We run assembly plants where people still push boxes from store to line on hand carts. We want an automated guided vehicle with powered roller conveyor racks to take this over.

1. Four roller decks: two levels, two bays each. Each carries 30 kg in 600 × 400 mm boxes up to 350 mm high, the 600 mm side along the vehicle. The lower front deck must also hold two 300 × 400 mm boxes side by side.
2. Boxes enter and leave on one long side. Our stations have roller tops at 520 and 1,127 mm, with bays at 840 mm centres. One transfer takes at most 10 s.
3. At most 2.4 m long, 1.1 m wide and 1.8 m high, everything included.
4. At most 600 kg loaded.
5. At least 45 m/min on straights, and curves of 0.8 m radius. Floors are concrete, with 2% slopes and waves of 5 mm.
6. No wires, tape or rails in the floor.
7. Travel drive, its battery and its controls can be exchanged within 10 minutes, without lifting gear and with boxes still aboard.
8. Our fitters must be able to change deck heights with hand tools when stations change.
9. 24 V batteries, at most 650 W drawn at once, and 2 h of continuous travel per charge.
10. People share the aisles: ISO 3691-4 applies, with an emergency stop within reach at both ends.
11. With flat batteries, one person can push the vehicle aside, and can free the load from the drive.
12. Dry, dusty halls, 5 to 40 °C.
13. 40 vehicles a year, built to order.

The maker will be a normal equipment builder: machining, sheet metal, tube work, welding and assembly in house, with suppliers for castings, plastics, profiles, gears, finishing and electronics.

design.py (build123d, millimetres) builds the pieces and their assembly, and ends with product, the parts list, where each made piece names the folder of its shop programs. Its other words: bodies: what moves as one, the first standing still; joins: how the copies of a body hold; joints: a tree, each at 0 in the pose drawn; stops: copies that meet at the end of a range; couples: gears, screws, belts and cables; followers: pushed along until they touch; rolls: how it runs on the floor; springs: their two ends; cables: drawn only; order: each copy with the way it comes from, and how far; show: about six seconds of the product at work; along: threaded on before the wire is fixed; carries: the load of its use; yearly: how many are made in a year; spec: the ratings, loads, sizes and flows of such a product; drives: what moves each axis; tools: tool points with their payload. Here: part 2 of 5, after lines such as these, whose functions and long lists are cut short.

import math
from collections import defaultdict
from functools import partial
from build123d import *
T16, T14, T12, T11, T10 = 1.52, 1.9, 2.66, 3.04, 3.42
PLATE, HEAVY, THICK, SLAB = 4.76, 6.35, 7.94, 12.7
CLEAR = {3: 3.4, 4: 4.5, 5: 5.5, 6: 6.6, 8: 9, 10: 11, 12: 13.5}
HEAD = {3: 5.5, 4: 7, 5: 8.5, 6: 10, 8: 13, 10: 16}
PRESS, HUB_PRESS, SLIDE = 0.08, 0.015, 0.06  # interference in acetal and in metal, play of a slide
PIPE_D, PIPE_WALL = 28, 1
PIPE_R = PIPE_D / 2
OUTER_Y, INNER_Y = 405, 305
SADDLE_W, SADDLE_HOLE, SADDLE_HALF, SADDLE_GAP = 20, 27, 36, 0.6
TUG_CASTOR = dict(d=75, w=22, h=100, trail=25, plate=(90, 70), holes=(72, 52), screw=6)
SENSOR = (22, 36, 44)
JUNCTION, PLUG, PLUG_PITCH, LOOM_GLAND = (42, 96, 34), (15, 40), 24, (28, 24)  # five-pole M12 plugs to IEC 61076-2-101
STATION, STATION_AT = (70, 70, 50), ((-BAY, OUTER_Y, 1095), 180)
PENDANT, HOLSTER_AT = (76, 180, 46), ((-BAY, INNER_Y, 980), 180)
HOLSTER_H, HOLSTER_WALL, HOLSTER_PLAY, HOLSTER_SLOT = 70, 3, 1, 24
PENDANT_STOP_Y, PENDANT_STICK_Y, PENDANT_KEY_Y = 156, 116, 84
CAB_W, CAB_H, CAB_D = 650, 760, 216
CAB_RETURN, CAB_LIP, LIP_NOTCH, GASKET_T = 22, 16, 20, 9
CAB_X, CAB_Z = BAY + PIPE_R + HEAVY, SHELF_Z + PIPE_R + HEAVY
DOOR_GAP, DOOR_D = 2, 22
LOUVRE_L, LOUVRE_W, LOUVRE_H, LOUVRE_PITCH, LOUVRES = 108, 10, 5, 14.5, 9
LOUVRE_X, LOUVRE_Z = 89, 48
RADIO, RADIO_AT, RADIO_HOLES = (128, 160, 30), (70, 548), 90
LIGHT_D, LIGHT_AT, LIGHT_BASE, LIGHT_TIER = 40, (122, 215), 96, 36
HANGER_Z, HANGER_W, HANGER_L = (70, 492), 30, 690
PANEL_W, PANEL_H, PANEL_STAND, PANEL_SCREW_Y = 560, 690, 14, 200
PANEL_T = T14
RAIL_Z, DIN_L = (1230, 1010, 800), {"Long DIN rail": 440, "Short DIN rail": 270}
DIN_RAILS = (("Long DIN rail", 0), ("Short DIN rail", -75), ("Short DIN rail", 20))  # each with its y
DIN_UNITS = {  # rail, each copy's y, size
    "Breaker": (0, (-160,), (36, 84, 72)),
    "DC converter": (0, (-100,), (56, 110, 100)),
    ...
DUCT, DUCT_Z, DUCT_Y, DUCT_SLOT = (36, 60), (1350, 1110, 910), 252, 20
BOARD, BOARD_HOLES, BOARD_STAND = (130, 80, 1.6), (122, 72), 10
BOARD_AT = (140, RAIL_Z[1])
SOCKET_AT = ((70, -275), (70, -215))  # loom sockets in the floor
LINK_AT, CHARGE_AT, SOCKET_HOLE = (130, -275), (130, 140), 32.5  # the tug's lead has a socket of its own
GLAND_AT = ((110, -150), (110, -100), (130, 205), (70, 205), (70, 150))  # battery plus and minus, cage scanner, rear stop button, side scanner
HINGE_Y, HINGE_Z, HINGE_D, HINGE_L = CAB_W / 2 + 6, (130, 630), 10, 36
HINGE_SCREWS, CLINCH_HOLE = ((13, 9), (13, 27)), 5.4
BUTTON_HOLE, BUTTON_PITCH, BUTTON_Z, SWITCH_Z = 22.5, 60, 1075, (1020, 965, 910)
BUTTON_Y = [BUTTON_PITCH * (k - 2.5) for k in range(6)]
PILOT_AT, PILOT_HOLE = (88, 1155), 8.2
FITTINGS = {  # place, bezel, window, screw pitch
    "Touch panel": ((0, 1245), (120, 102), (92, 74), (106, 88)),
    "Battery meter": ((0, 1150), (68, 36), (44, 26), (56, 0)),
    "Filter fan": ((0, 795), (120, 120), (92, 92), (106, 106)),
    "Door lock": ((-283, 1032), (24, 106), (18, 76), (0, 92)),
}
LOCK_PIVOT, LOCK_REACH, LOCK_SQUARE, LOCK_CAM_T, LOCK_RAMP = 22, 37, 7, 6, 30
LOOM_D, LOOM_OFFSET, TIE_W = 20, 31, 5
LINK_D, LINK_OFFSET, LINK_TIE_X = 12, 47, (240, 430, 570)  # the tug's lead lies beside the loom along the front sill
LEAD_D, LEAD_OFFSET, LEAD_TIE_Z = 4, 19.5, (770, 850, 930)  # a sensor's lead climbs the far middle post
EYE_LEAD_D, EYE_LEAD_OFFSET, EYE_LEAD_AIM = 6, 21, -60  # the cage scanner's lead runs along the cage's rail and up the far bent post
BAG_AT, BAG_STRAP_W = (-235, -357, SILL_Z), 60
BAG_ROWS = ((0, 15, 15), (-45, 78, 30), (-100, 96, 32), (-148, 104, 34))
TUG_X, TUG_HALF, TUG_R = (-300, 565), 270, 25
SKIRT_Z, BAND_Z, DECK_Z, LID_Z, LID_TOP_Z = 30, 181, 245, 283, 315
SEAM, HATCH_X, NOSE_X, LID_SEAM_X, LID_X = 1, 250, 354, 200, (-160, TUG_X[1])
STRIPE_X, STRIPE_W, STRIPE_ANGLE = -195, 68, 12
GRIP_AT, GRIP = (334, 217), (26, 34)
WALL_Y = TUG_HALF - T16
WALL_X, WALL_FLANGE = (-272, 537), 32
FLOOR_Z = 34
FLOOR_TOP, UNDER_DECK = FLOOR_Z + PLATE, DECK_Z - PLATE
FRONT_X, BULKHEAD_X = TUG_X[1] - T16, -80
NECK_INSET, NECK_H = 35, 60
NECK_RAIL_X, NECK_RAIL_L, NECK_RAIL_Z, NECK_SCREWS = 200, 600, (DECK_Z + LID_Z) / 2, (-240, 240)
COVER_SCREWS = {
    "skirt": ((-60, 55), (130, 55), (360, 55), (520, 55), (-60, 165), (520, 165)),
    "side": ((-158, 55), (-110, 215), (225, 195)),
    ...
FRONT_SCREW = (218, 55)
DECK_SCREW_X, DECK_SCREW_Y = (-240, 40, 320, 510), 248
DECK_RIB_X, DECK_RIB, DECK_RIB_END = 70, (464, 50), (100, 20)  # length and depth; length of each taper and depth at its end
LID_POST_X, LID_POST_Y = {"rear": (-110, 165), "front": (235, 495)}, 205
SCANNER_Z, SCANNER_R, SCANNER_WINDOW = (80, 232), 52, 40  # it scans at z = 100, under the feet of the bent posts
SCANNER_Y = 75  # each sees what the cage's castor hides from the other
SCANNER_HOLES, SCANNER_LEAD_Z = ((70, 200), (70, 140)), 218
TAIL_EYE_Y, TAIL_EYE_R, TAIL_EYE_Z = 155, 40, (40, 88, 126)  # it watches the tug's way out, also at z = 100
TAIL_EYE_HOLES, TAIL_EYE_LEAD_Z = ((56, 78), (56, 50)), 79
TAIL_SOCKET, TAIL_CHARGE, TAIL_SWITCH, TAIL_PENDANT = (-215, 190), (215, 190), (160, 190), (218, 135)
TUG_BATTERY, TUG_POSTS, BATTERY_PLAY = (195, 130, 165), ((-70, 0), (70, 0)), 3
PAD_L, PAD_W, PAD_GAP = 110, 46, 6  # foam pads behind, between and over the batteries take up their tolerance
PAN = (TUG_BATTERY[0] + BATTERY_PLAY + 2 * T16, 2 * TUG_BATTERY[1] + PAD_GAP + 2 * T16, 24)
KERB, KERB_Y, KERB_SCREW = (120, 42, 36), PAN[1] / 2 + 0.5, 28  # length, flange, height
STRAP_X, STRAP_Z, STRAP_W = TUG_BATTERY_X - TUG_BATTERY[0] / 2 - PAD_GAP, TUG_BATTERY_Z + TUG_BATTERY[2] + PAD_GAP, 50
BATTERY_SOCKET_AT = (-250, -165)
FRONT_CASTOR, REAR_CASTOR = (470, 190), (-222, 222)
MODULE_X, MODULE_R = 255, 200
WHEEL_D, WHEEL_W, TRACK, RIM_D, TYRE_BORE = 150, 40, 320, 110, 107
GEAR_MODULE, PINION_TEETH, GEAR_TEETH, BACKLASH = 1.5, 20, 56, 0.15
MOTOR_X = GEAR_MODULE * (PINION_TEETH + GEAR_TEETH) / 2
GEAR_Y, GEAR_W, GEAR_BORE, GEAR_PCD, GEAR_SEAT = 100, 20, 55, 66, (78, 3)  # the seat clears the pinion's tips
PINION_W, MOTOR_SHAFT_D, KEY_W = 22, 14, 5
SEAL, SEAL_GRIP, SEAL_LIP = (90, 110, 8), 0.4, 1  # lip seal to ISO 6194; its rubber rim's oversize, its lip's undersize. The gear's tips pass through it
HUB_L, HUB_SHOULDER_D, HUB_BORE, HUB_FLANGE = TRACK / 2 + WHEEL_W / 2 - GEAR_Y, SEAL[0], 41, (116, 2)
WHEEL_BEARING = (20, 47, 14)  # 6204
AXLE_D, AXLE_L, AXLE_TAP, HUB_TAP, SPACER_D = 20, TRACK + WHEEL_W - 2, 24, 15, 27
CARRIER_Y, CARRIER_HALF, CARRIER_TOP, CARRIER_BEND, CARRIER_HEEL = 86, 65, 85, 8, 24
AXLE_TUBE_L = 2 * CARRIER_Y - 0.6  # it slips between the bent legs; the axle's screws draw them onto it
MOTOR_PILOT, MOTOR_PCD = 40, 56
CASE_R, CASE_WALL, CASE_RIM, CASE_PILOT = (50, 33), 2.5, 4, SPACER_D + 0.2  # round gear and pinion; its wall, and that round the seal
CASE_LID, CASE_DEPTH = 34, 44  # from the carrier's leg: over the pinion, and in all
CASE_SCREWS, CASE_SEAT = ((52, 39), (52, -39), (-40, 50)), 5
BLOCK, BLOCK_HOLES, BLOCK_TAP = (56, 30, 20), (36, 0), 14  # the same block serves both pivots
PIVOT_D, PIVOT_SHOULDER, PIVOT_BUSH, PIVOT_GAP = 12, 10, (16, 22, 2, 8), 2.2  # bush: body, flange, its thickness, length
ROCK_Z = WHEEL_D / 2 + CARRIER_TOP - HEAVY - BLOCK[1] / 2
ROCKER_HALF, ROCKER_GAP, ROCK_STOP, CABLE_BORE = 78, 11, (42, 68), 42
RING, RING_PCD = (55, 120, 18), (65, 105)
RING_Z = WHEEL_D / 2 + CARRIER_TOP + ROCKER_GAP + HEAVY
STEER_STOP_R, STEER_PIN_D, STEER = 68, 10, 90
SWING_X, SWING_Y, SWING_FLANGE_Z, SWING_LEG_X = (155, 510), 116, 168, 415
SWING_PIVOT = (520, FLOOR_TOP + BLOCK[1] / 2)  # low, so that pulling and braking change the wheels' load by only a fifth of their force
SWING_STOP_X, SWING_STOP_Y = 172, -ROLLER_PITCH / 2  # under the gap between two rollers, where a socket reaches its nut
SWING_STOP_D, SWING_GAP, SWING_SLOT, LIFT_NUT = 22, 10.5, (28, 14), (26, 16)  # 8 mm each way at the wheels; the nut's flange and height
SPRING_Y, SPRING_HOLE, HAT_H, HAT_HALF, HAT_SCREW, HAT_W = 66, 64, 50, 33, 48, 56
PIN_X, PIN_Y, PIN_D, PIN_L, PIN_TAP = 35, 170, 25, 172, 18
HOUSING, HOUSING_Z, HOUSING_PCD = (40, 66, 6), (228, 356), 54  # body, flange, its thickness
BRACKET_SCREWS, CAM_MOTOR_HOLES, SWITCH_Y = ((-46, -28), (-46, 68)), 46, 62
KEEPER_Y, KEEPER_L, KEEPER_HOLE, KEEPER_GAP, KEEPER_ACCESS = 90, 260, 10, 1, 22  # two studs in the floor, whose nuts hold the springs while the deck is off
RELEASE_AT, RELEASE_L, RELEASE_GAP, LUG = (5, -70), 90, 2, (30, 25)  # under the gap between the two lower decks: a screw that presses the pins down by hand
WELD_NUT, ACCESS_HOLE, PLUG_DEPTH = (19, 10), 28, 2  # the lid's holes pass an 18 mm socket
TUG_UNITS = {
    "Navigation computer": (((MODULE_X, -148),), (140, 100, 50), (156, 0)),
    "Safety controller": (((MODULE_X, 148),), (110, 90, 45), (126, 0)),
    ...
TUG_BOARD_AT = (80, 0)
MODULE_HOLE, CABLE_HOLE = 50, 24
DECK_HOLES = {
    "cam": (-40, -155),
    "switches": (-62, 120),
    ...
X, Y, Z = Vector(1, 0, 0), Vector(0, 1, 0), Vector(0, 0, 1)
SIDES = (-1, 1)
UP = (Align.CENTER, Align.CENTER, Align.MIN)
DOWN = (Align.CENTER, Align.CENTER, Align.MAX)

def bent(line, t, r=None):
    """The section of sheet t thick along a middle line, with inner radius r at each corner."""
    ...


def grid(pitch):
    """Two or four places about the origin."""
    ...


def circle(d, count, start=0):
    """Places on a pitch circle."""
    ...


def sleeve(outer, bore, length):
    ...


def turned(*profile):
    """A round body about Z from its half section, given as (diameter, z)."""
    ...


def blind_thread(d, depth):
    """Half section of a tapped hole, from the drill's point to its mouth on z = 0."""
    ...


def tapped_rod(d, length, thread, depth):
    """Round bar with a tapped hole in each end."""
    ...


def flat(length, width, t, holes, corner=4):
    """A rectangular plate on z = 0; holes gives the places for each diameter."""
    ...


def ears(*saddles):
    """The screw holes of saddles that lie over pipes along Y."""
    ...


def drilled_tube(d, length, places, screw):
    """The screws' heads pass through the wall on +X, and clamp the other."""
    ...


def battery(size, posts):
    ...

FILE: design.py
# ---------------------------------------------------------------- cabinet
def louvre():
    """The wedge under one hood, open along its lower edge at y = -LOUVRE_W / 2."""
    half, edge = LOUVRE_L / 2, LOUVRE_W / 2
    with BuildPart() as wedge:
        with BuildSketch(Plane.YZ):
            Polygon((-edge, -T16), (edge, -T16), (edge, 0), (-edge, LOUVRE_H), align=None)
        extrude(amount=half, both=True)
        for side in SIDES:
            split(bisect_by=Plane((side * half, 0, 0), z_dir=(-side, 0, -1)))
        Box(LOUVRE_L, LOUVRE_W, 2 * LOUVRE_H, mode=Mode.INTERSECT)
    return wedge.part


def louvre_places():
    return [(LOUVRE_X, -CAB_W / 2, LOUVRE_Z + k * LOUVRE_PITCH) for k in range(LOUVRES)]


def cabinet_wrap():
    """Back and both side walls, with a return and a lip for the door's gasket."""
    y, front, lip = (CAB_W - T16) / 2, CAB_D - T16 / 2, CAB_W / 2 - CAB_RETURN
    half = [(T16 / 2, y), (front, y), (front, lip), (CAB_D + CAB_LIP, lip)]
    with BuildPart() as part:
        extrude(bent([(a, -b) for a, b in reversed(half)] + half, T16), amount=CAB_H, dir=Z)
        with Locations((CAB_D, 0, 0), (CAB_D, 0, CAB_H)):
            Box(4 * CAB_LIP, 2 * lip + 3 * T16, 2 * LIP_NOTCH, mode=Mode.SUBTRACT)
        with Locations(*[Plane((0, side * PANEL_SCREW_Y, z), z_dir=X) for side in SIDES for z in HANGER_Z]):
            Hole(CLEAR[6] / 2, depth=T16)
        with Locations(*[Plane((CAB_D + DOOR_GAP / 2 - x, CAB_W / 2, z - dz), z_dir=Y) for z in HINGE_Z for x, dz in HINGE_SCREWS]):
            Hole(CLINCH_HOLE / 2, depth=T16)
        with Locations(Plane((RADIO_AT[0], -CAB_W / 2, RADIO_AT[1]), X, -Y)):
            Hole(8, depth=T16)
            with Locations(*grid((0, RADIO_HOLES))):
                Hole(CLEAR[4] / 2, depth=T16)
    return part.part


def make_cabinet_body():
    with BuildPart() as part:
        add(cabinet_wrap())
        with Locations(*[Plane(at, X, -Y) for at in louvre_places()]):
            add(louvre())
        with Locations(*[Plane(at, X, -Y).offset(-T16) for at in louvre_places()]):
            add(louvre(), mode=Mode.SUBTRACT)
    return part.part


def cabinet_end(up, holes):
    """Floor (up = 1) or roof (up = -1), its outer face on z = 0, with the front return and lip."""
    z, front, root = up * T16 / 2, CAB_D - T16 / 2, CAB_D - 4 * T16
    with BuildPart() as part:
        with BuildSketch(Plane.XZ):
            add(bent([(root, z), (front, z), (front, up * CAB_RETURN), (CAB_D + CAB_LIP, up * CAB_RETURN)], T16))
        extrude(amount=CAB_W / 2 - CAB_RETURN - T16, both=True)
        with BuildSketch() as top:
            with Locations((T16, 0)):
                Rectangle(root - T16, CAB_W - 2 * T16, align=(Align.MIN, Align.CENTER))
            fillet(top.vertices().group_by(Axis.X)[0], 2)
            for (x, y), d in holes:
                with Locations((x, y)):
                    Circle(d / 2, mode=Mode.SUBTRACT)
        extrude(amount=up * T16)
    return part.part


def make_cabinet_floor():
    return cabinet_end(1, [(at, SOCKET_HOLE) for at in (*SOCKET_AT, LINK_AT, CHARGE_AT)] + [(at, 20.5) for at in GLAND_AT])


def make_cabinet_roof():
    return cabinet_end(-1, [(LIGHT_AT, BUTTON_HOLE)])


def make_cabinet_foot():
    return flat(36, CAB_W - 90, HEAVY, {})


def make_cabinet_hanger():
    saddles = [(side * INNER_Y, 0) for side in SIDES]
    return flat(HANGER_L, HANGER_W, HEAVY, {6: ears(*saddles) + grid((2 * PANEL_SCREW_Y, 0))})


def on_door(y, z):
    """From a place on the cabinet's front to the own x and y of the door or the mounting plate."""
    return y, z - CAB_Z - CAB_H / 2


def pan(length, width, depth):
    """Sheet with four flanges toward -Z, its outer face on z = 0."""
    z, corner = -T16 / 2, 3 * T16
    with BuildPart() as part:
        for plane, span, along in ((Plane.XZ, length, width), (Plane.YZ, width, length)):
            edge = (span - T16) / 2
            with BuildSketch(plane):
                add(bent([(-edge, -depth), (-edge, z), (edge, z), (edge, -depth)], T16))
            extrude(amount=along / 2 - corner, both=True)
    return part.part


def make_door():
    with BuildPart() as part:
        add(pan(CAB_W, CAB_H, DOOR_D))
        with Locations(*[on_door(y, BUTTON_Z) for y in BUTTON_Y], *[on_door(y, z) for y in BUTTON_Y[1:-1] for z in SWITCH_Z]):
            Hole(BUTTON_HOLE / 2)
        with Locations(*[Plane((CAB_W / 2, z + dz - CAB_H / 2, x - DOOR_D - DOOR_GAP / 2), z_dir=X) for z in HINGE_Z for x, dz in HINGE_SCREWS]):
            Hole(CLINCH_HOLE / 2, depth=T16)
        with Locations(on_door(*PILOT_AT)):
            Hole(PILOT_HOLE / 2)
        for place, _, window, screws in FITTINGS.values():
            with Locations(on_door(*place)):
                Box(window[0] + 1, window[1] + 1, 4 * T16, mode=Mode.SUBTRACT)
                with Locations(*grid(screws)):
                    Hole(CLEAR[4] / 2)
    return part.part


def make_door_gasket():
    """At its free thickness, of which the lip takes up 28%"""
    w, h = CAB_W - 2 * CAB_RETURN, CAB_H - 2 * CAB_RETURN
    with BuildPart() as part:
        with BuildSketch():
            RectangleRounded(w + 12, h + 12, 6)
            RectangleRounded(w - 10, h - 10, 3, mode=Mode.SUBTRACT)
        extrude(amount=GASKET_T)
    return part.part


def make_mounting_plate():
    holes = {
        CLEAR[6]: [on_door(side * PANEL_SCREW_Y, CAB_Z + z) for side in SIDES for z in HANGER_Z],
        CLINCH_HOLE: din_screws(),
        3: [on_door(BOARD_AT[0] + a, BOARD_AT[1] + b) for a, b in grid(BOARD_HOLES)],
    }
    return flat(PANEL_W, PANEL_H, PANEL_T, holes, 8)


def din_rails():
    """Each DIN rail's name, y and z."""
    return [(name, y, z) for (name, y), z in zip(DIN_RAILS, RAIL_Z)]


def din_screws():
    return [on_door(y + side * (DIN_L[name] / 2 - 12), z) for name, y, z in din_rails() for side in SIDES]


def make_relay_board():
    return flat(*BOARD, {3.2: grid(BOARD_HOLES)}, 0.1)


def din_rail(length):
    """Top-hat rail 35 x 7.5 to EN 60715, along X."""
    with BuildPart() as part:
        with BuildSketch(Plane.YZ):
            add(bent([(-17.5, 7), (-13, 7), (-13, 0.5), (13, 0.5), (13, 7), (17.5, 7)], 1, 0.5))
        extrude(amount=length / 2, both=True)
        with Locations(*grid((length - 24, 0))):
            Hole(CLEAR[4] / 2)
    return part.part


def make_long_din_rail():
    return din_rail(DIN_L["Long DIN rail"])


def make_short_din_rail():
    return din_rail(DIN_L["Short DIN rail"])


def din_unit(name):
    """A housing whose foot clips behind both flanges of the rail, with a terminal step above and below"""
    w, h, d = DIN_UNITS[name][2]
    with BuildPart() as part:
        with BuildSketch(Plane.YZ):
            Polygon((-h / 2, 4), (h / 2, 4), (h / 2, 46), (h / 2 - 16, 46), (h / 2 - 16, d), (16 - h / 2, d), (16 - h / 2, 46), (-h / 2, 46), align=None)
            with Locations((0, 7)):
                Rectangle(35, 1, mode=Mode.SUBTRACT)
                Rectangle(33, 6, align=(Align.CENTER, Align.MAX), mode=Mode.SUBTRACT)
        extrude(amount=w / 2, both=True)
        with Locations((0, 0, 46)):
            with GridLocations(9, h - 16, max(int(w // 12), 2), 2):
                Box(5, 5, 3, mode=Mode.SUBTRACT)
    return part.part


def make_breaker():
    return din_unit("Breaker")


def make_dc_converter():
    return din_unit("DC converter")


def make_controller():
    return din_unit("Controller")


def make_input_extension():
    return din_unit("Input extension")


def make_ethernet_switch():
    return din_unit("Ethernet switch")


def make_safety_relay():
    return din_unit("Safety relay")


def make_contactor():
    return din_unit("Contactor")


def make_terminal_strip():
    return din_unit("Terminal strip")


def make_field_terminal_strip():
    return din_unit("Field terminal strip")


def duct(length):
    """Slotted wiring duct with its cover, along X"""
    w, h = DUCT
    with BuildPart() as part:
        Box(length, w, h, align=UP)
        with Locations((0, 0, 2)):
            Box(length, w - 4, h - 4, align=UP, mode=Mode.SUBTRACT)
        with Locations((0, 0, 12)):
            with GridLocations(DUCT_SLOT, 0, int(length / DUCT_SLOT / 2 - 0.5) * 2 + 1, 1):
                Box(9, w, h - 20, align=UP, mode=Mode.SUBTRACT)
    return part.part


def make_cross_duct():
    return duct(2 * DUCT_Y - DUCT[0] - 4)


def make_upright_duct():
    return duct(DUCT_Z[0] - DUCT_Z[-1] + DUCT[0])


def flanged_unit(size, screws, ribs=0):
    """A bought housing on a foot with screw holes"""
    with BuildPart() as part:
        with BuildSketch():
            RectangleRounded(*size[:2], 3)
        extrude(amount=size[2])
        with BuildSketch():
            Rectangle(*[max(s - 8, p + 12) for s, p in zip(size, screws)])
            with Locations(*grid(screws)):
                Circle(CLEAR[4] / 2, mode=Mode.SUBTRACT)
        extrude(amount=3)
        if ribs:
            with Locations((0, 0, size[2])):
                with GridLocations(size[0] / (ribs + 1), 0, ribs, 1):
                    Box(5, size[1], 12, mode=Mode.SUBTRACT)
    return part.part


def door_fitting(name, proud, depth):
    """A bezel outside the door with four or two tapped holes, and a body behind it."""
    _, bezel, window, screws = FITTINGS[name]
    with BuildPart() as part:
        with BuildSketch():
            RectangleRounded(*bezel, 4)
        extrude(amount=proud)
        chamfer(part.edges().group_by(Axis.Z)[-1], 1)
        Box(*window, depth, align=DOWN)
        with Locations(*grid(screws)):
            Cylinder(2, 5, align=UP, mode=Mode.SUBTRACT)
    return part.part


def make_touch_panel():
    with BuildPart() as part:
        add(door_fitting("Touch panel", 7, 34))
        with Locations((0, 0, 5)):
            add(make_touch_screen(), mode=Mode.SUBTRACT)
    return part.part


def make_touch_screen():
    return flat(82, 64, 2, {}, 1)


def make_battery_meter():
    with BuildPart() as part:
        add(door_fitting("Battery meter", 7, 30))
        with Locations((0, 0, 7)):
            Box(42, 20, 2, mode=Mode.SUBTRACT)
    return part.part


def make_filter_fan():
    with BuildPart() as part:
        add(door_fitting("Filter fan", 10, 38))
        with Locations((0, 0, 4)):
            with GridLocations(0, 8, 1, 11):
                Box(92, 3, 6, align=UP, mode=Mode.SUBTRACT)
        with Locations((0, 0, -38)):
            add(sleeve(86, 36, 43), mode=Mode.SUBTRACT)
    return part.part


def lock_depth():
    """From the door's face to the back of the cabinet's return, where the cam bears."""
    return DOOR_D + DOOR_GAP + T16


def make_door_lock():
    with BuildPart() as part:
        add(door_fitting("Door lock", 7, lock_depth() - 0.2))
        with Locations((0, -14, 7)):
            Box(12, 48, 3, mode=Mode.SUBTRACT)
        with Locations((0, LOCK_PIVOT, 7)):
            CounterBoreHole(5.05, 8.05, 5)
    return part.part


def make_lock_spindle():
    with BuildPart() as part:
        add(turned((0, -lock_depth()), (10, -lock_depth()), (10, 2.1), (16, 2.1), (16, 8), (0, 8)))
        with Locations((0, 0, 8)):
            Box(2, 9, 6, mode=Mode.SUBTRACT)
        with Locations((0, 0, -lock_depth())):
            Box(LOCK_SQUARE, LOCK_SQUARE, LOCK_CAM_T - 0.2, align=DOWN)
        with Locations((0, 0, -lock_depth() - LOCK_CAM_T)):
            Cylinder(2, 12, align=UP, mode=Mode.SUBTRACT)
    return part.part


def make_lock_cam():
    """The tongue slopes away at both sides and at its tip, and draws the door onto its gasket."""
    with BuildPart() as part:
        with BuildSketch(Plane.XY.offset(-LOCK_CAM_T)):
            SlotCenterPoint((5 - LOCK_REACH / 2, 0), (0, 0), 20)
        extrude(amount=1)
        extrude(part.faces().sort_by(Axis.Z)[-1], amount=LOCK_CAM_T - 1, taper=90 - LOCK_RAMP)
        Cylinder(9, LOCK_CAM_T, align=DOWN)
        Box(LOCK_SQUARE + 0.1, LOCK_SQUARE + 0.1, 2 * LOCK_CAM_T, mode=Mode.SUBTRACT)
    return part.part


def hinge_leaf(way):
    with BuildPart() as leaf:
        with BuildSketch(Plane.XZ.offset(HINGE_Y - CAB_W / 2)):
            with Locations((way * 10.5, way * (HINGE_L + 1) / 2)):
                Rectangle(19, HINGE_L - 1)
            with Locations(*[(way * x, way * z) for x, z in HINGE_SCREWS]):
                Circle(CLEAR[4] / 2, mode=Mode.SUBTRACT)
        extrude(amount=-3)
    return leaf.part


def make_hinge_pin():
    """The half of a hinge that is screwed to the wall"""
    with BuildPart() as part:
        add(turned((0, -HINGE_L), (HINGE_D, -HINGE_L), (HINGE_D, 0), (5, 0), (5, 20), (0, 20)))
        add(hinge_leaf(-1))
    return part.part


def make_hinge_socket():
    with BuildPart() as part:
        Cylinder(HINGE_D / 2, HINGE_L, align=UP)
        add(hinge_leaf(1))
        Hole(2.55, depth=22)
    return part.part


def make_push_button():
    """For a 22.5 panel hole, IEC 60947-5-1."""
    return turned((0, -18), (22, -18), (22, 0), (29, 0), (29, 8), (27, 10), (23, 10), (23, 13), (0, 14))


def make_selector_switch():
    with BuildPart() as part:
        add(turned((0, -18), (22, -18), (22, 0), (30, 0), (30, 10), (26, 12), (25, 17), (0, 17)))
        with BuildSketch(Plane.XY.offset(17)):
            RectangleRounded(8, 23, 3)
        extrude(amount=11)
    return part.part


def make_stop_button():
    return turned((0, -17), (22, -17), (22, 0), (29, 0), (29, 14), (22, 15), (22, 22), (40, 26), (40, 34), (30, 38), (0, 40))


def make_stop_label():
    return sleeve(60, BUTTON_HOLE, 1)


def make_contact_block():
    with BuildPart() as part:
        Cylinder(15, 18, align=UP)
        with Locations((0, 0, 18)):
            Box(28, 38, 26, align=UP)
        Cylinder(11, 18, align=UP, mode=Mode.SUBTRACT)
    return part.part


def make_pilot_lamp():
    return turned((0, -22), (8, -22), (8, 0), (12, 0), (11, 3), (5, 5), (0, 5))


def make_light_base():
    return turned((12, -16), (22, -16), (22, 0), (LIGHT_D, 0), (LIGHT_D, LIGHT_BASE), (0, LIGHT_BASE), (0, 20), (12, 20))


def make_light_lens():
    return turned((0, 0), (LIGHT_D - 1, 0), (LIGHT_D, 1), (LIGHT_D, LIGHT_TIER - 1), (LIGHT_D - 1, LIGHT_TIER), (0, LIGHT_TIER))


def make_light_cap():
    return turned((0, 0), (LIGHT_D, 0), (LIGHT_D, 12), (LIGHT_D - 6, 15), (0, 15))


def make_radio():
    with BuildPart() as part:
        with BuildSketch():
            RectangleRounded(*RADIO[:2], 24)
        extrude(amount=RADIO[2])
        fillet(part.edges().group_by(Axis.Z)[-1], 14)
        with Locations(*grid((0, RADIO_HOLES))):
            Hole(2, depth=8)
    return part.part


def make_loom_socket():
    """A keyed round bulkhead connector, M32 x 1.5, with its plug or cap in place"""
    return turned((0, -18), (32, -18), (32, 0), (42, 0), (42, 5), (34, 5), (34, 12), (38, 12), (38, 28), (30, 34), (0, 34))


def make_cable_gland():
    with BuildPart() as part:
        add(turned((10, -12), (20, -12), (20, 0), (22, 0), (22, 18), (16, 24), (10, 24)))
        add(nut(20, 24, 5))
    return part.part


def pipe_unit(size, start=7):
    """A housing on a tapped foot that a saddle holds to a pipe along Y."""
    with BuildPart() as part:
        add(flat(2 * SADDLE_HALF, 24, 7, {}))
        with BuildSketch(Plane.XY.offset(start)):
            RectangleRounded(*size[:2], 3)
        extrude(amount=size[2])
        with Locations(*ears((0, 0))):
            Cylinder(3, 7, align=UP, mode=Mode.SUBTRACT)
    return part.part


def make_box_sensor():
    with BuildPart() as part:
        add(pipe_unit(SENSOR))
        with Locations((0, 0, 7 + SENSOR[2])):
            with GridLocations(0, 15, 1, 2):
                Hole(5.5, depth=1.5)
    return part.part


def box_port(size, way, k=1.5):
    """On a side face of a junction box, its Z pointing out: one of four places in a row, or their middle."""
    middle = Vector(way.X * size[0], way.Y * size[1], size[2]) / 2
    return Plane(middle + (Y if way.X else X) * PLUG_PITCH * (k - 1.5), z_dir=way).location


def junction_box(size, plugs, glands):
    """With a moulded M12 plug on each port, and a gland for each loom."""
    with BuildPart() as part:
        add(pipe_unit(size, 0))
        with Locations(*[box_port(size, way, k) for way in plugs for k in range(4)]):
            add(turned((0, 0), (PLUG[0], 0), (PLUG[0], 26), (8, PLUG[1]), (0, PLUG[1])))
        for way, (d, length) in glands:
            with Locations(box_port(size, way)):
                Cylinder(d / 2, length, align=UP)
    return part.part


def make_junction_box():
    return junction_box(JUNCTION, (-X, X), [(-Y, LOOM_GLAND)])


def loom_box_size():
    return JUNCTION[1], JUNCTION[0], JUNCTION[2]


def make_loom_box():
    """It lies along the loom, which passes through it."""
    return junction_box(loom_box_size(), (Y,), [(-X, LOOM_GLAND), (X, LOOM_GLAND)])


def make_stop_station():
    """It holds the stop button's two contacts"""
    with BuildPart() as part:
        add(pipe_unit(STATION))
        with Locations((0, 0, 7 + STATION[2])):
            Hole(11, depth=18)
    return part.part


def make_holster():
    """A pocket that is open above, and slit for the pendant's lead"""
    wide, deep = [size + HOLSTER_PLAY for size in PENDANT[::2]]
    with BuildPart() as part:
        add(pipe_unit((wide + 2 * HOLSTER_WALL, HOLSTER_H, deep + 2 * HOLSTER_WALL)))
        with Locations((0, HOLSTER_WALL, 7 + HOLSTER_WALL)):
            Box(wide, HOLSTER_H, deep, align=UP, mode=Mode.SUBTRACT)
        with Locations((0, 0, 7 + deep / 3)):
            Box(HOLSTER_SLOT, HOLSTER_H, deep, align=UP, mode=Mode.SUBTRACT)
    return part.part


def make_pendant():
    """It stands on y = 0, its face toward +Z: the stop button's seat, joystick, mode key and pin switch, and the enabling switch at its side"""
    wide, high, deep = PENDANT
    with BuildPart() as part:
        with BuildSketch():
            RectangleRounded(wide, high, 8, align=(Align.CENTER, Align.MIN))
        extrude(amount=deep)
        fillet(part.edges().group_by(Axis.Z)[-1], 4)
        with Locations((0, PENDANT_STOP_Y, deep)):
            Hole(11, depth=18)
        with Locations((0, PENDANT_STICK_Y, deep)):
            add(turned((0, 0), (28, 0), (10, 10), (10, 18), (16, 20), (16, 26), (0, 28)))
        with Locations(*[(side * wide / 4, PENDANT_KEY_Y, deep) for side in SIDES]):
            Cylinder(10, 6, align=UP)
            Box(4, 16, 18, align=UP)
        with Locations((wide / 2, PENDANT_STICK_Y, deep / 2)):
            Box(10, 60, 20)
    return part.part


def loom_band(t, width, d=LOOM_D, offset=LOOM_OFFSET):
    """Round a pipe on the origin and a loom beside it on X."""
    slope = math.asin((PIPE_R - d / 2) / offset)
    with BuildPart() as band:
        for grow, mode in ((t, Mode.ADD), (0, Mode.SUBTRACT)):
            rings = ((0, PIPE_R + grow), (offset, d / 2 + grow))
            with BuildSketch():
                for x, r in rings:
                    with Locations((x, 0)):
                        Circle(r)
                Polygon(*[(x + r * math.sin(slope), side * r * math.cos(slope)) for side in SIDES for x, r in rings[::-side]], align=None)
            extrude(amount=width / 2, both=True, mode=mode)
    return band.part


def cable_tie(d, offset):
    with BuildPart() as part:
        add(loom_band(1.2, TIE_W, d, offset))
        with Locations((-PIPE_R - 3, 0, 0)):
            Box(5, 7, TIE_W + 2)
    return part.part


def make_cable_tie():
    return cable_tie(LOOM_D, LOOM_OFFSET)


def make_lead_tie():
    return cable_tie(LEAD_D, LEAD_OFFSET)


def make_scanner_tie():
    return cable_tie(EYE_LEAD_D, EYE_LEAD_OFFSET)


def make_link_tie():
    """Round the sill, the loom and the tug's lead."""
    return cable_tie(LOOM_D, LINK_OFFSET + (LINK_D - LOOM_D) / 2)


def make_cable_bag():
    """A sleeve over the slack of the tug's lead, with a strap round sill and loom."""
    with BuildPart() as part:
        with Locations(Plane((0, -INNER_Y - BAG_AT[1], 0), -Y, X)):
            add(loom_band(1.5, BAG_STRAP_W))
        with Locations((0, 6, 0)):
            Box(8, 4.5, 8, align=(Align.CENTER, Align.MIN, Align.CENTER))
        for wall, mode in ((0, Mode.ADD), (1.5, Mode.SUBTRACT)):
            for z, a, b in BAG_ROWS:
                with BuildSketch(Plane.XY.offset(z)):
                    Ellipse(a / 2 - wall, b / 2 - wall)
            loft(mode=mode)
    return part.part


# ---------------------------------------------------------------- tug: chassis and covers
def stripe_x(z, offset=0):
    """The slanted seam between the tail cover and the side cover."""
    return STRIPE_X + offset + (z - SKIRT_Z) * math.tan(math.radians(STRIPE_ANGLE))


def tug_outline(inset, ends=TUG_X):
    with BuildSketch() as outline:
        with Locations((sum(ends) / 2, 0)):
            RectangleRounded(ends[1] - ends[0] - 2 * inset, 2 * (TUG_HALF - inset), TUG_R - inset)
    return outline.sketch


def both_sides(x, y):
    return [(x, side * y) for side in SIDES]


def make_floor_plate():
    with BuildPart() as part:
        with BuildSketch():
            add(tug_outline(T16 + PLATE))
            with Locations((MODULE_X, 0)):
                Circle(MODULE_R, mode=Mode.SUBTRACT)
            with Locations(*both_sides(*FRONT_CASTOR)):
                Circle(68, mode=Mode.SUBTRACT)
            with Locations(*both_sides(*REAR_CASTOR)):
                RectangleRounded(100, 72, 3, mode=Mode.SUBTRACT)
            with Locations(*both_sides(PIN_X, PIN_Y)):
                Circle(CLEAR[10] / 2, mode=Mode.SUBTRACT)
            with Locations(*both_sides(PIN_X, KEEPER_Y)):
                Circle(CLEAR[8] / 2, mode=Mode.SUBTRACT)
            with Locations(*both_sides(SWING_PIVOT[0], SWING_Y - PIVOT_GAP - BLOCK[2] / 2)):
                with Locations(*grid(BLOCK_HOLES)):
                    Circle(CLEAR[8] / 2, mode=Mode.SUBTRACT)
        extrude(amount=PLATE)
    return part.part


def make_right_wall():
    """On the -y side, in the tug's own coordinates"""
    y, z = PLATE / 2 - WALL_Y, UNDER_DECK - PLATE / 2
    with BuildPart() as part:
        with BuildSketch(Plane.YZ.offset(WALL_X[0])):
            add(bent([(y, FLOOR_Z), (y, z), (WALL_FLANGE - WALL_Y, z)], PLATE))
        extrude(amount=WALL_X[1] - WALL_X[0])
        with Locations(*[Plane((x, -WALL_Y, z), z_dir=Y) for places in COVER_SCREWS.values() for x, z in places]):
            Hole(2, depth=PLATE)
        with Locations(*[(x, -DECK_SCREW_Y, UNDER_DECK) for x in DECK_SCREW_X]):
            Hole(2.5, depth=PLATE)
    return part.part


def make_left_wall():
    with BuildPart() as part:
        mirror(make_right_wall(), about=Plane.XZ)
    return part.part


def scanner_screws(holes=SCANNER_HOLES):
    return [(side * pitch / 2, z) for pitch, z in holes for side in SIDES]


def nose_holes():
    """For both scanners' screws and leads: y, z and diameter."""
    holes = [(y, z, CLEAR[5]) for y, z in scanner_screws()] + [(0, SCANNER_LEAD_Z, 16)]
    return [(side * SCANNER_Y + y, z, d) for side in SIDES for y, z, d in holes]


def tail_holes():
    """For the sockets, the switch, and the tail scanner's screws and lead: y, z and diameter."""
    eye = [(y, z, CLEAR[5]) for y, z in scanner_screws(TAIL_EYE_HOLES)] + [(0, TAIL_EYE_LEAD_Z, 16)]
    fittings = [(*spot, SOCKET_HOLE) for spot in (TAIL_SOCKET, TAIL_CHARGE, TAIL_PENDANT)] + [(*TAIL_SWITCH, BUTTON_HOLE)]
    return fittings + [(TAIL_EYE_Y + y, z, d) for y, z, d in eye]


def make_front_wall():
    """Its own x is the tug's y, its y the height"""
    with BuildPart() as part:
        with BuildSketch():
            with Locations((0, FLOOR_Z)):
                Rectangle(2 * (TUG_HALF - TUG_R), UNDER_DECK - FLOOR_Z, align=(Align.CENTER, Align.MIN))
        extrude(amount=PLATE)
        with Locations(*[(side * FRONT_SCREW[0], FRONT_SCREW[1]) for side in SIDES]):
            Hole(2)
        for y, z, d in nose_holes():
            with Locations((y, z)):
                Hole(d / 2)
    return part.part

def make_bulkhead():
    with BuildPart() as part:
        with BuildSketch():
            with Locations((0, FLOOR_TOP)):
                Rectangle(2 * (WALL_Y - PLATE), UNDER_DECK - FLOOR_TOP, align=(Align.CENTER, Align.MIN))
            with Locations(*[(side * WALL_Y, UNDER_DECK) for side in SIDES]):
                RectangleRounded(2 * WALL_FLANGE + 6, 24, 3, mode=Mode.SUBTRACT)
            with Locations((0, STRAP_Z + T12 + 0.4)):
                RectangleRounded(STRAP_W + 3, 6, 1, align=(Align.CENTER, Align.MAX), mode=Mode.SUBTRACT)
        extrude(amount=T10)
    return part.part


def shelf(castor, xs, inner, corner=0):
    """A tapped plate for a castor, from the wall inward; its origin is the castor's axis."""
    with BuildPart() as part:
        with BuildSketch() as outline:
            with Locations((xs[0] - castor[0], inner - castor[1])):
                Rectangle(xs[1] - xs[0], WALL_Y - PLATE - inner, align=Align.MIN)
            if corner:
                fillet(outline.vertices().group_by(Axis.X)[-1].sort_by(Axis.Y)[-1], corner)
        extrude(amount=HEAVY / 2, both=True)
        with Locations(*grid(TUG_CASTOR["holes"])):
            Hole(3)
    return part.part


def make_front_shelf():
    """It also ties the front wall to a side wall."""
    return shelf(FRONT_CASTOR, (FRONT_CASTOR[0] - 50, FRONT_X - PLATE), FRONT_CASTOR[1] - 40, TUG_R - T16 - PLATE)


def make_rear_shelf():
    return shelf(REAR_CASTOR, (WALL_X[0], BULKHEAD_X), REAR_CASTOR[1] - 40)


def spring_places():
    return both_sides(MODULE_X, SPRING_Y)


def hat_screws():
    return [(x + side * HAT_SCREW, y) for x, y in spring_places() for side in SIDES]


def make_deck_plate():
    holes = {
        CLEAR[6]: [at for x in DECK_SCREW_X for at in both_sides(x, DECK_SCREW_Y)] + list(BRACKET_SCREWS),
        SPRING_HOLE: spring_places(),
        SOCKET_HOLE: [BATTERY_SOCKET_AT],
        MODULE_HOLE: [(MODULE_X, 0)],
        CABLE_HOLE: DECK_HOLES.values(),
        HOUSING[0] + 0.4: both_sides(PIN_X, PIN_Y),
        KEEPER_ACCESS: both_sides(PIN_X, KEEPER_Y),
        CLEAR[12]: [RELEASE_AT],
        12: [crank_switch_spot()],
        8: hat_screws(),
        5: [(x + a, y + b) for x, y in both_sides(PIN_X, PIN_Y) for a, b in circle(HOUSING_PCD, 4, 45)] + [at for xs in LID_POST_X.values() for x in xs for at in both_sides(x, LID_POST_Y)],
        4: [(x + a, y + b) for places, _, screws in TUG_UNITS.values() for x, y in places for a, b in grid(screws)],
        3: [(TUG_BOARD_AT[0] + b, TUG_BOARD_AT[1] + a) for a, b in grid(BOARD_HOLES)],
    }
    with BuildPart() as part:
        with BuildSketch():
            add(tug_outline(T16 + 0.5))
            for d, places in holes.items():
                with Locations(*places):
                    Circle(d / 2, mode=Mode.SUBTRACT)
            with Locations((SWING_STOP_X, SWING_STOP_Y)):
                SlotOverall(*SWING_SLOT, mode=Mode.SUBTRACT)
        extrude(amount=PLATE)
    return part.part


def make_deck_rib():
    """Under the deck plate, beside the pin housings: it keeps them parallel under the cam's thrust. Its own x is the tug's y"""
    (length, depth), (taper, tip) = DECK_RIB, DECK_RIB_END
    half = [(length / 2 - taper, -depth), (length / 2, -tip), (length / 2, 0)]
    with BuildPart() as part:
        with BuildSketch() as outline:
            Polygon(*half, *[(-x, y) for x, y in reversed(half)], align=None)
            fillet(outline.vertices().filter_by_position(Axis.Y, -depth, -tip), 4)
        extrude(amount=T11)
    return part.part


def u_band(end, open_x, z0, z1, inset=0, ends=TUG_X):
    """A band round the tug's nose (end = 1) or tail (end = 0), open at open_x."""
    x, y = ends[end] + (inset + T16 / 2) * (-1 if end else 1), TUG_HALF - inset - T16 / 2
    with BuildPart() as band:
        with BuildSketch(Plane.XY.offset(z0)):
            add(bent([(open_x, -y), (x, -y), (x, y), (open_x, y)], T16, TUG_R - T16))
        extrude(amount=z1 - z0, dir=Z)
    return band.part


def cover_holes(name):
    return [Plane((x, 0, z), z_dir=Y) for x, z in COVER_SCREWS[name]]


def slanted(offset):
    return Plane((stripe_x(SKIRT_Z, offset), 0, SKIRT_Z), z_dir=Vector(1, 0, -math.tan(math.radians(STRIPE_ANGLE))))


def make_skirt():
    with BuildPart() as part:
        add(u_band(1, STRIPE_X, SKIRT_Z, BAND_Z - SEAM))
        split(bisect_by=slanted(STRIPE_W + SEAM))
        with Locations(*cover_holes("skirt")):
            Hole(CLEAR[5] / 2, depth=TUG_HALF)
        with Locations(*[Plane((TUG_X[1], y, z), z_dir=X) for y, z in [(side * FRONT_SCREW[0], FRONT_SCREW[1]) for side in SIDES] + [(y, z) for y, z, _ in nose_holes() if z < BAND_Z]]):
            Hole(CLEAR[5] / 2, depth=T16)
    return part.part


def make_nose_cover():
    with BuildPart() as part:
        add(u_band(1, NOSE_X, BAND_Z, DECK_Z))
        with Locations(*cover_holes("nose")):
            Hole(CLEAR[5] / 2, depth=TUG_HALF)
        for y, z, d in [spot for spot in nose_holes() if spot[1] > BAND_Z]:
            with Locations(Plane((TUG_X[1], y, z), z_dir=X)):
                Hole(d / 2, depth=T16)
    return part.part


def make_tail_cover():
    with BuildPart() as part:
        add(u_band(0, 0, SKIRT_Z, LID_Z - SEAM))
        split(bisect_by=slanted(-SEAM), keep=Keep.BOTTOM)
        with Locations(*cover_holes("tail")):
            Hole(CLEAR[5] / 2, depth=TUG_HALF)
        for y, z, d in tail_holes():
            with Locations(Plane((TUG_X[0], y, z), z_dir=X)):
                Hole(d / 2, depth=T16)
    return part.part


def make_side_cover():
    """Its own y is the height."""
    corners = [(stripe_x(SKIRT_Z), SKIRT_Z), (stripe_x(SKIRT_Z, STRIPE_W), SKIRT_Z), (stripe_x(BAND_Z, STRIPE_W), BAND_Z), (HATCH_X - SEAM, BAND_Z), (HATCH_X - SEAM, DECK_Z), (stripe_x(DECK_Z), DECK_Z)]
    with BuildPart() as part:
        with BuildSketch() as outline:
            Polygon(*corners, align=None)
            fillet(outline.vertices(), 1)
        extrude(amount=T16)
        with Locations(*COVER_SCREWS["side"]):
            Hole(CLEAR[5] / 2)
    return part.part


def make_grip_hatch():
    """Between the side cover and the nose cover; its own y is the height."""
    with BuildPart() as part:
        with BuildSketch():
            with Locations((HATCH_X, BAND_Z)):
                RectangleRounded(NOSE_X - SEAM - HATCH_X, DECK_Z - BAND_Z, 1, align=Align.MIN)
            with Locations(GRIP_AT):
                RectangleRounded(*GRIP, 3, mode=Mode.SUBTRACT)
        extrude(amount=T16)
        with Locations(*COVER_SCREWS["hatch"]):
            Hole(CLEAR[5] / 2)
    return part.part


def make_tail_top():
    with BuildPart() as part:
        with BuildSketch():
            add(tug_outline(T16))
            split(bisect_by=Plane.YZ.offset(stripe_x(LID_Z, -2 * SEAM)), keep=Keep.BOTTOM)
        extrude(amount=T16)
    return part.part


def neck_screws():
    return [at((NECK_RAIL_X + x, side * (TUG_HALF - NECK_INSET), NECK_RAIL_Z), Y * side) for side in SIDES for x in NECK_SCREWS]


def make_lid_neck():
    with BuildPart() as part:
        add(u_band(1, stripe_x(LID_Z), DECK_Z, DECK_Z + NECK_H, NECK_INSET))
        with Locations(*neck_screws()):
            Hole(CLINCH_HOLE / 2, depth=T16)
    return part.part


def make_neck_rail():
    """The bright pipe along each side of the tug, between its body and its lids."""
    return drilled_tube(PIPE_D, NECK_RAIL_L, NECK_SCREWS, 4)


def make_front_lid_rim():
    return u_band(1, LID_SEAM_X + SEAM / 2, LID_Z, LID_TOP_Z)


def make_rear_lid_rim():
    return u_band(0, LID_SEAM_X - SEAM / 2, LID_Z, LID_TOP_Z, ends=LID_X)


def recovery_spots():
    """Over the screw that presses the pins down, and over the nut that lifts the wheels."""
    return [RELEASE_AT, (SWING_STOP_X, SWING_STOP_Y)]


def lid(name, way):
    with BuildPart() as part:
        with BuildSketch():
            add(tug_outline(0, LID_X))
            split(bisect_by=Plane((LID_SEAM_X + way * SEAM / 2, 0, 0), z_dir=X * way))
        extrude(amount=T16)
        with Locations(*[at for x in LID_POST_X[name] for at in both_sides(x, LID_POST_Y)]):
            Hole(CLEAR[5] / 2)
        if way < 0:
            with Locations(*both_sides(PIN_X, PIN_Y)):
                Hole(HOUSING[0] / 2 + 2)
            with Locations(*recovery_spots()):
                Hole(ACCESS_HOLE / 2)
    return part.part


def make_front_lid():
    return lid("front", 1)


def make_rear_lid():
    return lid("rear", -1)


def strap_screws():
    return [at((STRAP_X - T12, y, FLOOR_TOP + KERB[2] / 2), -X) for _, y in both_sides(0, KERB_Y + KERB_SCREW)]


def make_battery_strap():
    """A bar across the batteries' backs, and a tongue over their lids into the bulkhead."""
    x, z, middle = STRAP_X - T12 / 2, STRAP_Z + T12 / 2, FLOOR_TOP + KERB[2] / 2
    with BuildPart() as part:
        with BuildSketch(Plane.XZ):
            add(bent([(x, middle), (x, z), (BULKHEAD_X + T10 + 5, z)], T12))
        extrude(amount=STRAP_W / 2, both=True)
        with BuildSketch(Plane((STRAP_X, 0, middle), Y, -X)):
            RectangleRounded(2 * (KERB_Y + KERB[1]), KERB[2] - 4, 4)
        extrude(amount=T12)
        with Locations(*strap_screws()):
            Hole(CLEAR[6] / 2)
    return part.part


def make_battery_pad():
    """At its free thickness, of which a third is taken up"""
    return flat(PAD_L, PAD_W, GASKET_T, {})


def make_battery_pan():
    """Both batteries are wired in it on the bench, and slide in as one pack"""
    return pan(*PAN)


def make_tug_battery():
    return battery(TUG_BATTERY, TUG_POSTS)


def make_battery_kerb():
    """It guides the batteries; its flange takes the strap's screw. Turned over, it fits the other side."""
    (length, flange, high), middle = KERB, PLATE / 2
    with BuildPart() as part:
        extrude(bent([(length, middle), (middle, middle), (middle, flange)], PLATE), amount=high / 2, both=True)
        with Locations(Plane((0, KERB_SCREW, 0), z_dir=X)):
            Hole(2.5, depth=PLATE)
    return part.part


def scanner_housing(r, low, high, holes):
    """On its back face; its y is the height."""
    with BuildPart() as part:
        with BuildSketch(Plane.ZX.offset(low)):
            with Locations((r, 0)):
                Circle(r)
                Rectangle(r, 2 * r, align=(Align.MAX, Align.CENTER))
        extrude(amount=high - low)
        with Locations(*scanner_screws(holes)):
            Hole(2.5, depth=12)
    return part.part


def make_safety_scanner():
    return scanner_housing(SCANNER_R, SCANNER_Z[0] + SCANNER_WINDOW, SCANNER_Z[1], SCANNER_HOLES)


def make_scanner_window():
    return turned((0, 0), (94, 0), (74, -SCANNER_WINDOW), (0, -SCANNER_WINDOW))


def make_tail_scanner():
    return scanner_housing(TAIL_EYE_R, *TAIL_EYE_Z[:2], TAIL_EYE_HOLES)


def make_tail_scanner_window():
    high = TAIL_EYE_Z[2] - TAIL_EYE_Z[1]
    return turned((0, 0), (56, 0), (70, high), (0, high))


# ---------------------------------------------------------------- tug: wheel module
def make_wheel_carrier():
    """A channel over the axle, each leg drawn out on one side to carry a gearmotor."""
    y, top, knee = CARRIER_Y + HEAVY / 2, CARRIER_TOP - HEAVY / 2, CARRIER_TOP - 28
    leg = [(-CARRIER_HALF, knee), (-CARRIER_HALF, 48), (-CARRIER_HEEL, 36), (-CARRIER_HEEL, -46), (MOTOR_X + 36, -46), (MOTOR_X + 36, 30), (CARRIER_HALF, knee)]
    with BuildPart() as part:
        with BuildSketch(Plane.YZ):
            add(bent([(-y, knee), (-y, top), (y, top), (y, knee)], HEAVY, CARRIER_BEND))
        extrude(amount=CARRIER_HALF, both=True)
        for side in SIDES:
            with BuildSketch(Plane((0, side * (CARRIER_Y + HEAVY), 0), X * side, -Y * side)):
                Polygon(*leg, align=None)
                Circle(AXLE_D / 2, mode=Mode.SUBTRACT)
                with Locations(*CASE_SCREWS):
                    Circle(2, mode=Mode.SUBTRACT)
                with Locations((MOTOR_X, 0)):
                    Circle(MOTOR_PILOT / 2 + 0.1, mode=Mode.SUBTRACT)
                    with Locations(*circle(MOTOR_PCD, 4, 45)):
                        Circle(CLEAR[5] / 2, mode=Mode.SUBTRACT)
            extrude(amount=HEAVY)
        with Locations((0, 0, CARRIER_TOP)):
            Hole(CABLE_BORE / 2, depth=HEAVY)
            with Locations(*grid((2 * CARRIER_HALF - BLOCK[2], BLOCK_HOLES[0]))):
                Hole(CLEAR[8] / 2, depth=HEAVY)
    return part.part


def make_pivot_block():
    """The shoulder screw stands on z = 0; the face at +y is screwed down."""
    with BuildPart() as part:
        Box(*BLOCK, align=DOWN)
        Hole(5)
        with Locations(*[Plane((x, BLOCK[1] / 2, -BLOCK[2] / 2), z_dir=-Y) for x, _ in grid(BLOCK_HOLES)]):
            add(turned((0, 0), *reversed(blind_thread(8, BLOCK_TAP))), mode=Mode.SUBTRACT)
    return part.part


def make_pivot_bush():
    """Its flange lies below z = 0, against the inside of a leg."""
    body, flange, t, length = PIVOT_BUSH
    return turned((PIVOT_D, -t), (flange, -t), (flange, 0), (body, 0), (body, length - t - 0.5), (body - 1, length - t), (PIVOT_D, length - t))


def make_pivot_screw():
    """Shoulder screw to ISO 7379; its shoulder stands on z = 0."""
    d, top = PIVOT_D - 0.04, PIVOT_SHOULDER + 9
    return socket_head(turned((0, -16), (10, -16), (10, 0), (d, 0), (d, PIVOT_SHOULDER), (18, PIVOT_SHOULDER), (18, top), (0, top)), top, 6, 5)


def rock_stops():
    return [(side * ROCK_STOP[0], side * ROCK_STOP[1]) for side in SIDES]


def rock_angle():
    """The carrier's top meets the head of a stop screw."""
    y, top = ROCK_STOP[1] + HEAD[8] / 2, HEAVY + BLOCK[1] / 2
    z = top + ROCKER_GAP - 8
    return round(math.degrees(math.atan2(z, y) - math.asin(top / math.hypot(y, z))), 2)


def make_rocker_yoke():
    """Under the slewing ring; the carrier rocks between its legs about X, so that both wheels keep their load."""
    x, top = CARRIER_HALF + PIVOT_GAP + HEAVY / 2, RING_Z - ROCK_Z
    knee = top - HEAVY - CARRIER_BEND - 8
    with BuildPart() as part:
        with BuildSketch(Plane.XZ):
            add(bent([(-x, knee), (-x, top - HEAVY / 2), (x, top - HEAVY / 2), (x, knee)], HEAVY, CARRIER_BEND))
        extrude(amount=ROCKER_HALF, both=True)
        for side in SIDES:
            with BuildSketch(Plane.YZ.offset(side * x)):
                Polygon((-ROCKER_HALF, knee), (-18, -17), (18, -17), (ROCKER_HALF, knee), align=None)
                Circle(PIVOT_BUSH[0] / 2, mode=Mode.SUBTRACT)
            extrude(amount=HEAVY / 2, both=True)
        for d, places in ((CABLE_BORE, [(0, 0)]), (CLEAR[5], circle(RING_PCD[0], 4, 45)), (STEER_PIN_D, [(0, STEER_STOP_R)]), (8, rock_stops())):
            with Locations(*[(a, b, top) for a, b in places]):
                Hole(d / 2, depth=HEAVY)
    return part.part


def case_screws():
    """In the gear case's own x and y, which points down."""
    return [(x, -z) for x, z in CASE_SCREWS]


def make_gear_case():
    """Packed with grease. It is piloted on the wheel spacer and bedded on the carrier's leg with sealant; a lip seal shuts its mouth."""
    rings = [(0, SEAL[1] / 2 + CASE_RIM), (MOTOR_X, CASE_R[1] + CASE_WALL)]
    slope, seat = math.asin((rings[0][1] - rings[1][1]) / MOTOR_X), CASE_DEPTH - SEAL[2]
    with BuildPart() as part:
        with BuildSketch():
            for x, r in rings:
                with Locations((x, 0)):
                    Circle(r)
            Polygon(*[(x + r * math.sin(slope), side * r * math.cos(slope)) for side in SIDES for x, r in rings[::-side]], align=None)
            for spot in case_screws():
                SlotCenterPoint(Vector(spot) / 2, spot, 14)
        extrude(amount=CASE_DEPTH)
        inside = [(CASE_PILOT, 0), (CASE_PILOT, CASE_WALL), (2 * CASE_R[0], CASE_WALL), (2 * CASE_R[0], seat), (SEAL[1], seat), (SEAL[1], CASE_DEPTH - 1), (SEAL[1] + 1, CASE_DEPTH)]
        add(turned((0, 0), *inside, (0, CASE_DEPTH)), mode=Mode.SUBTRACT)
        with Locations((MOTOR_X, 0)):
            Cylinder(CASE_R[1], CASE_LID, align=UP, mode=Mode.SUBTRACT)
        with Locations(*[(x, y, CASE_DEPTH) for x, y in case_screws()]):
            CounterBoreHole(CLEAR[4] / 2, 4, CASE_DEPTH - CASE_SEAT)
    return part.part


def make_wheel_seal():
    """Its lip faces the grease, toward -Z."""
    (shaft, bore, wide), rim = SEAL, SEAL[1] + SEAL_GRIP
    lip = [(shaft + 2, wide), (shaft + 2, 4), (shaft - SEAL_LIP, 2), (shaft + 2, 1), (shaft + 6, 1), (shaft + 6, wide - 2)]
    return turned(*lip, (bore - 4, wide - 2), (bore - 4, 0), (bore - 1, 0), (rim, 1), (rim, wide))


def make_axle():
    return tapped_rod(AXLE_D, AXLE_L, 10, AXLE_TAP)


def make_axle_tube():
    return sleeve(SPACER_D, AXLE_D + 1, AXLE_TUBE_L)


def make_wheel_spacer():
    """Bored H7 for the h6 axle, since it centres the gear case."""
    return sleeve(SPACER_D, AXLE_D, GEAR_Y - CARRIER_Y - HEAVY)


def make_bearing_spacer():
    return sleeve(SPACER_D, AXLE_D + 1, HUB_L - 2 * WHEEL_BEARING[2])


def make_axle_washer():
    return sleeve(SPACER_D, CLEAR[10], PLATE)


def make_shaft_washer():
    return sleeve(22, CLEAR[5], T14)


def make_wheel_hub():
    """Hard anodised; the seal's lip is led over a chamfer onto the land behind the gear."""
    seat, deep, spigot, rim = WHEEL_BEARING[1] - HUB_PRESS, WHEEL_BEARING[2], GEAR_BORE - 0.04, HUB_L - WHEEL_W
    (collar, wide), land, (flange, thick) = GEAR_SEAT, HUB_SHOULDER_D, HUB_FLANGE
    outside = [(spigot - 1.6, 0), (spigot, 0.8), (spigot, GEAR_W), (collar, GEAR_W), (collar, GEAR_W + wide), (land - 3, GEAR_W + wide), (land, GEAR_W + wide + 4)]
    outside += [(land, rim - thick), (flange, rim - thick), (flange, rim), (RIM_D, rim), (RIM_D, HUB_L - 1), (RIM_D - 2, HUB_L)]
    inside = [(seat + 1, HUB_L), (seat, HUB_L - 0.5), (seat, HUB_L - deep), (HUB_BORE, HUB_L - deep), (HUB_BORE, deep), (seat, deep), (seat, 0.5), (seat + 1, 0)]
    with BuildPart() as part:
        add(turned(*outside, *inside))
        with Locations(*[(x, y, GEAR_W) for x, y in circle(GEAR_PCD, 4)]):
            add(turned((0, 0), *reversed(blind_thread(5, HUB_TAP))), mode=Mode.SUBTRACT)
    return part.part


def make_drive_tyre():
    with BuildPart() as part:
        add(sleeve(WHEEL_D, TYRE_BORE, WHEEL_W))
        fillet(part.edges().filter_by(GeomType.CIRCLE).sort_by(SortBy.RADIUS)[-2:], 4)
    return part.part


def gear_outline(teeth):
    """Involute teeth of 20 degrees, one of them on +X."""
    pitch_r = GEAR_MODULE * teeth / 2
    base, tip, root = pitch_r * math.cos(math.radians(20)), pitch_r + GEAR_MODULE, pitch_r - 1.25 * GEAR_MODULE

    def half_angle(r):
        involute = lambda radius: math.tan(a := math.acos(min(base / radius, 1))) - a
        return (math.pi * GEAR_MODULE / 2 - BACKLASH) / (2 * pitch_r) + involute(pitch_r) - involute(r)

    start = max(base, root + 0.35 * GEAR_MODULE)
    flank = [(root, half_angle(start) + 0.22 * GEAR_MODULE / root)] + [(r, half_angle(r)) for r in (start + (tip - start) * k / 3 for k in range(4))]
    corners = [(r, 2 * math.pi * k / teeth + side * a) for k in range(teeth) for side in SIDES for r, a in flank[::-side]]
    with BuildSketch() as outline:
        Polygon(*[(r * math.cos(a), r * math.sin(a)) for r, a in corners], align=None)
    return outline.sketch


def make_wheel_gear():
    with BuildPart() as part:
        extrude(gear_outline(GEAR_TEETH), amount=GEAR_W)
        Hole(GEAR_BORE / 2)
        with Locations(*circle(GEAR_PCD, 4)):
            Hole(CLEAR[5] / 2)
    return part.part


def keyway_top(shaft, key):
    """Depth of a hub's keyway from the axis, to DIN 6885."""
    return shaft / 2 + {5: 2.3}[key]


def make_pinion():
    with BuildPart() as part:
        extrude(gear_outline(PINION_TEETH), amount=PINION_W)
        Hole(MOTOR_SHAFT_D / 2)
        Box(keyway_top(MOTOR_SHAFT_D, KEY_W), KEY_W, PINION_W, align=(Align.MIN, Align.CENTER, Align.MIN), mode=Mode.SUBTRACT)
    return part.part


def keyed_shaft(d, key, shoulder, length):
    """A gearmotor's output from its mounting face: journal, shoulder, keyed seat and a tapped end."""
    end = shoulder + length - 0.5
    with BuildPart() as part:
        add(turned((0, -24), (d + 10, -24), (d + 10, -16), (d + 4, -16), (d + 4, shoulder), (d - 0.02, shoulder), (d - 0.02, end), (5, end), (5, end - 12), (0, end - 12)))
        with Locations((d / 2 - 2, 0, shoulder + 1)):
            Box(keyway_top(d, key) - d / 2 + 1.8, key - 0.02, length - 3, align=(Align.MIN, Align.CENTER, Align.MIN))
    return part.part


def shaft_room(d):
    return turned((0, -24.1), (d + 10.1, -24.1), (d + 10.1, -15.9), (d + 4.1, -15.9), (d + 4.1, 10), (0, 10))


def make_gearbox():
    with BuildPart() as part:
        Cylinder(32, 64, align=DOWN)
        Cylinder(MOTOR_PILOT / 2, 3, align=UP)
        add(shaft_room(MOTOR_SHAFT_D), mode=Mode.SUBTRACT)
        with Locations(*circle(MOTOR_PCD, 4, 45)):
            Hole(2.5, depth=12)
    return part.part


def make_drive_motor():
    """Motor, brake and encoder cap, behind the gearbox."""
    with BuildPart() as part:
        with BuildSketch(Plane.XY.offset(-64)):
            RectangleRounded(60, 60, 8)
        extrude(amount=-70)
        add(turned((0, -134), (56, -134), (56, -160), (48, -160), (48, -174), (44, -176), (0, -176)))
    return part.part


def make_gearbox_shaft():
    return keyed_shaft(MOTOR_SHAFT_D, KEY_W, GEAR_Y - 1 - CARRIER_Y, PINION_W)


def make_slewing_inner_ring():
    bore, _, h = RING
    with BuildPart() as part:
        add(turned((bore, 0), (82, 0), (82, 5), (90, 9), (82, 13), (82, h - 2), (bore, h - 2)))
        with Locations(*circle(RING_PCD[0], 4, 45)):
            Hole(2.5, depth=12)
    return part.part


def make_slewing_outer_ring():
    _, outer, h = RING
    with BuildPart() as part:
        add(turned((82.1, 2), (outer, 2), (outer, h), (82.1, h), (82.1, 13), (90.1, 9), (82.1, 5)))
        with Locations(*[(x, y, h) for x, y in circle(RING_PCD[1], 4, 45)]):
            Hole(2.5, depth=12)
    return part.part


def steer_stops():
    """Two dowels under the swing arm, which the yoke's dowel meets at full lock."""
    r = STEER_STOP_R
    angle = math.radians(STEER) + 2 * math.asin(STEER_PIN_D / 2 / r)
    return [(side * r * math.sin(angle), r * math.cos(angle)) for side in SIDES]
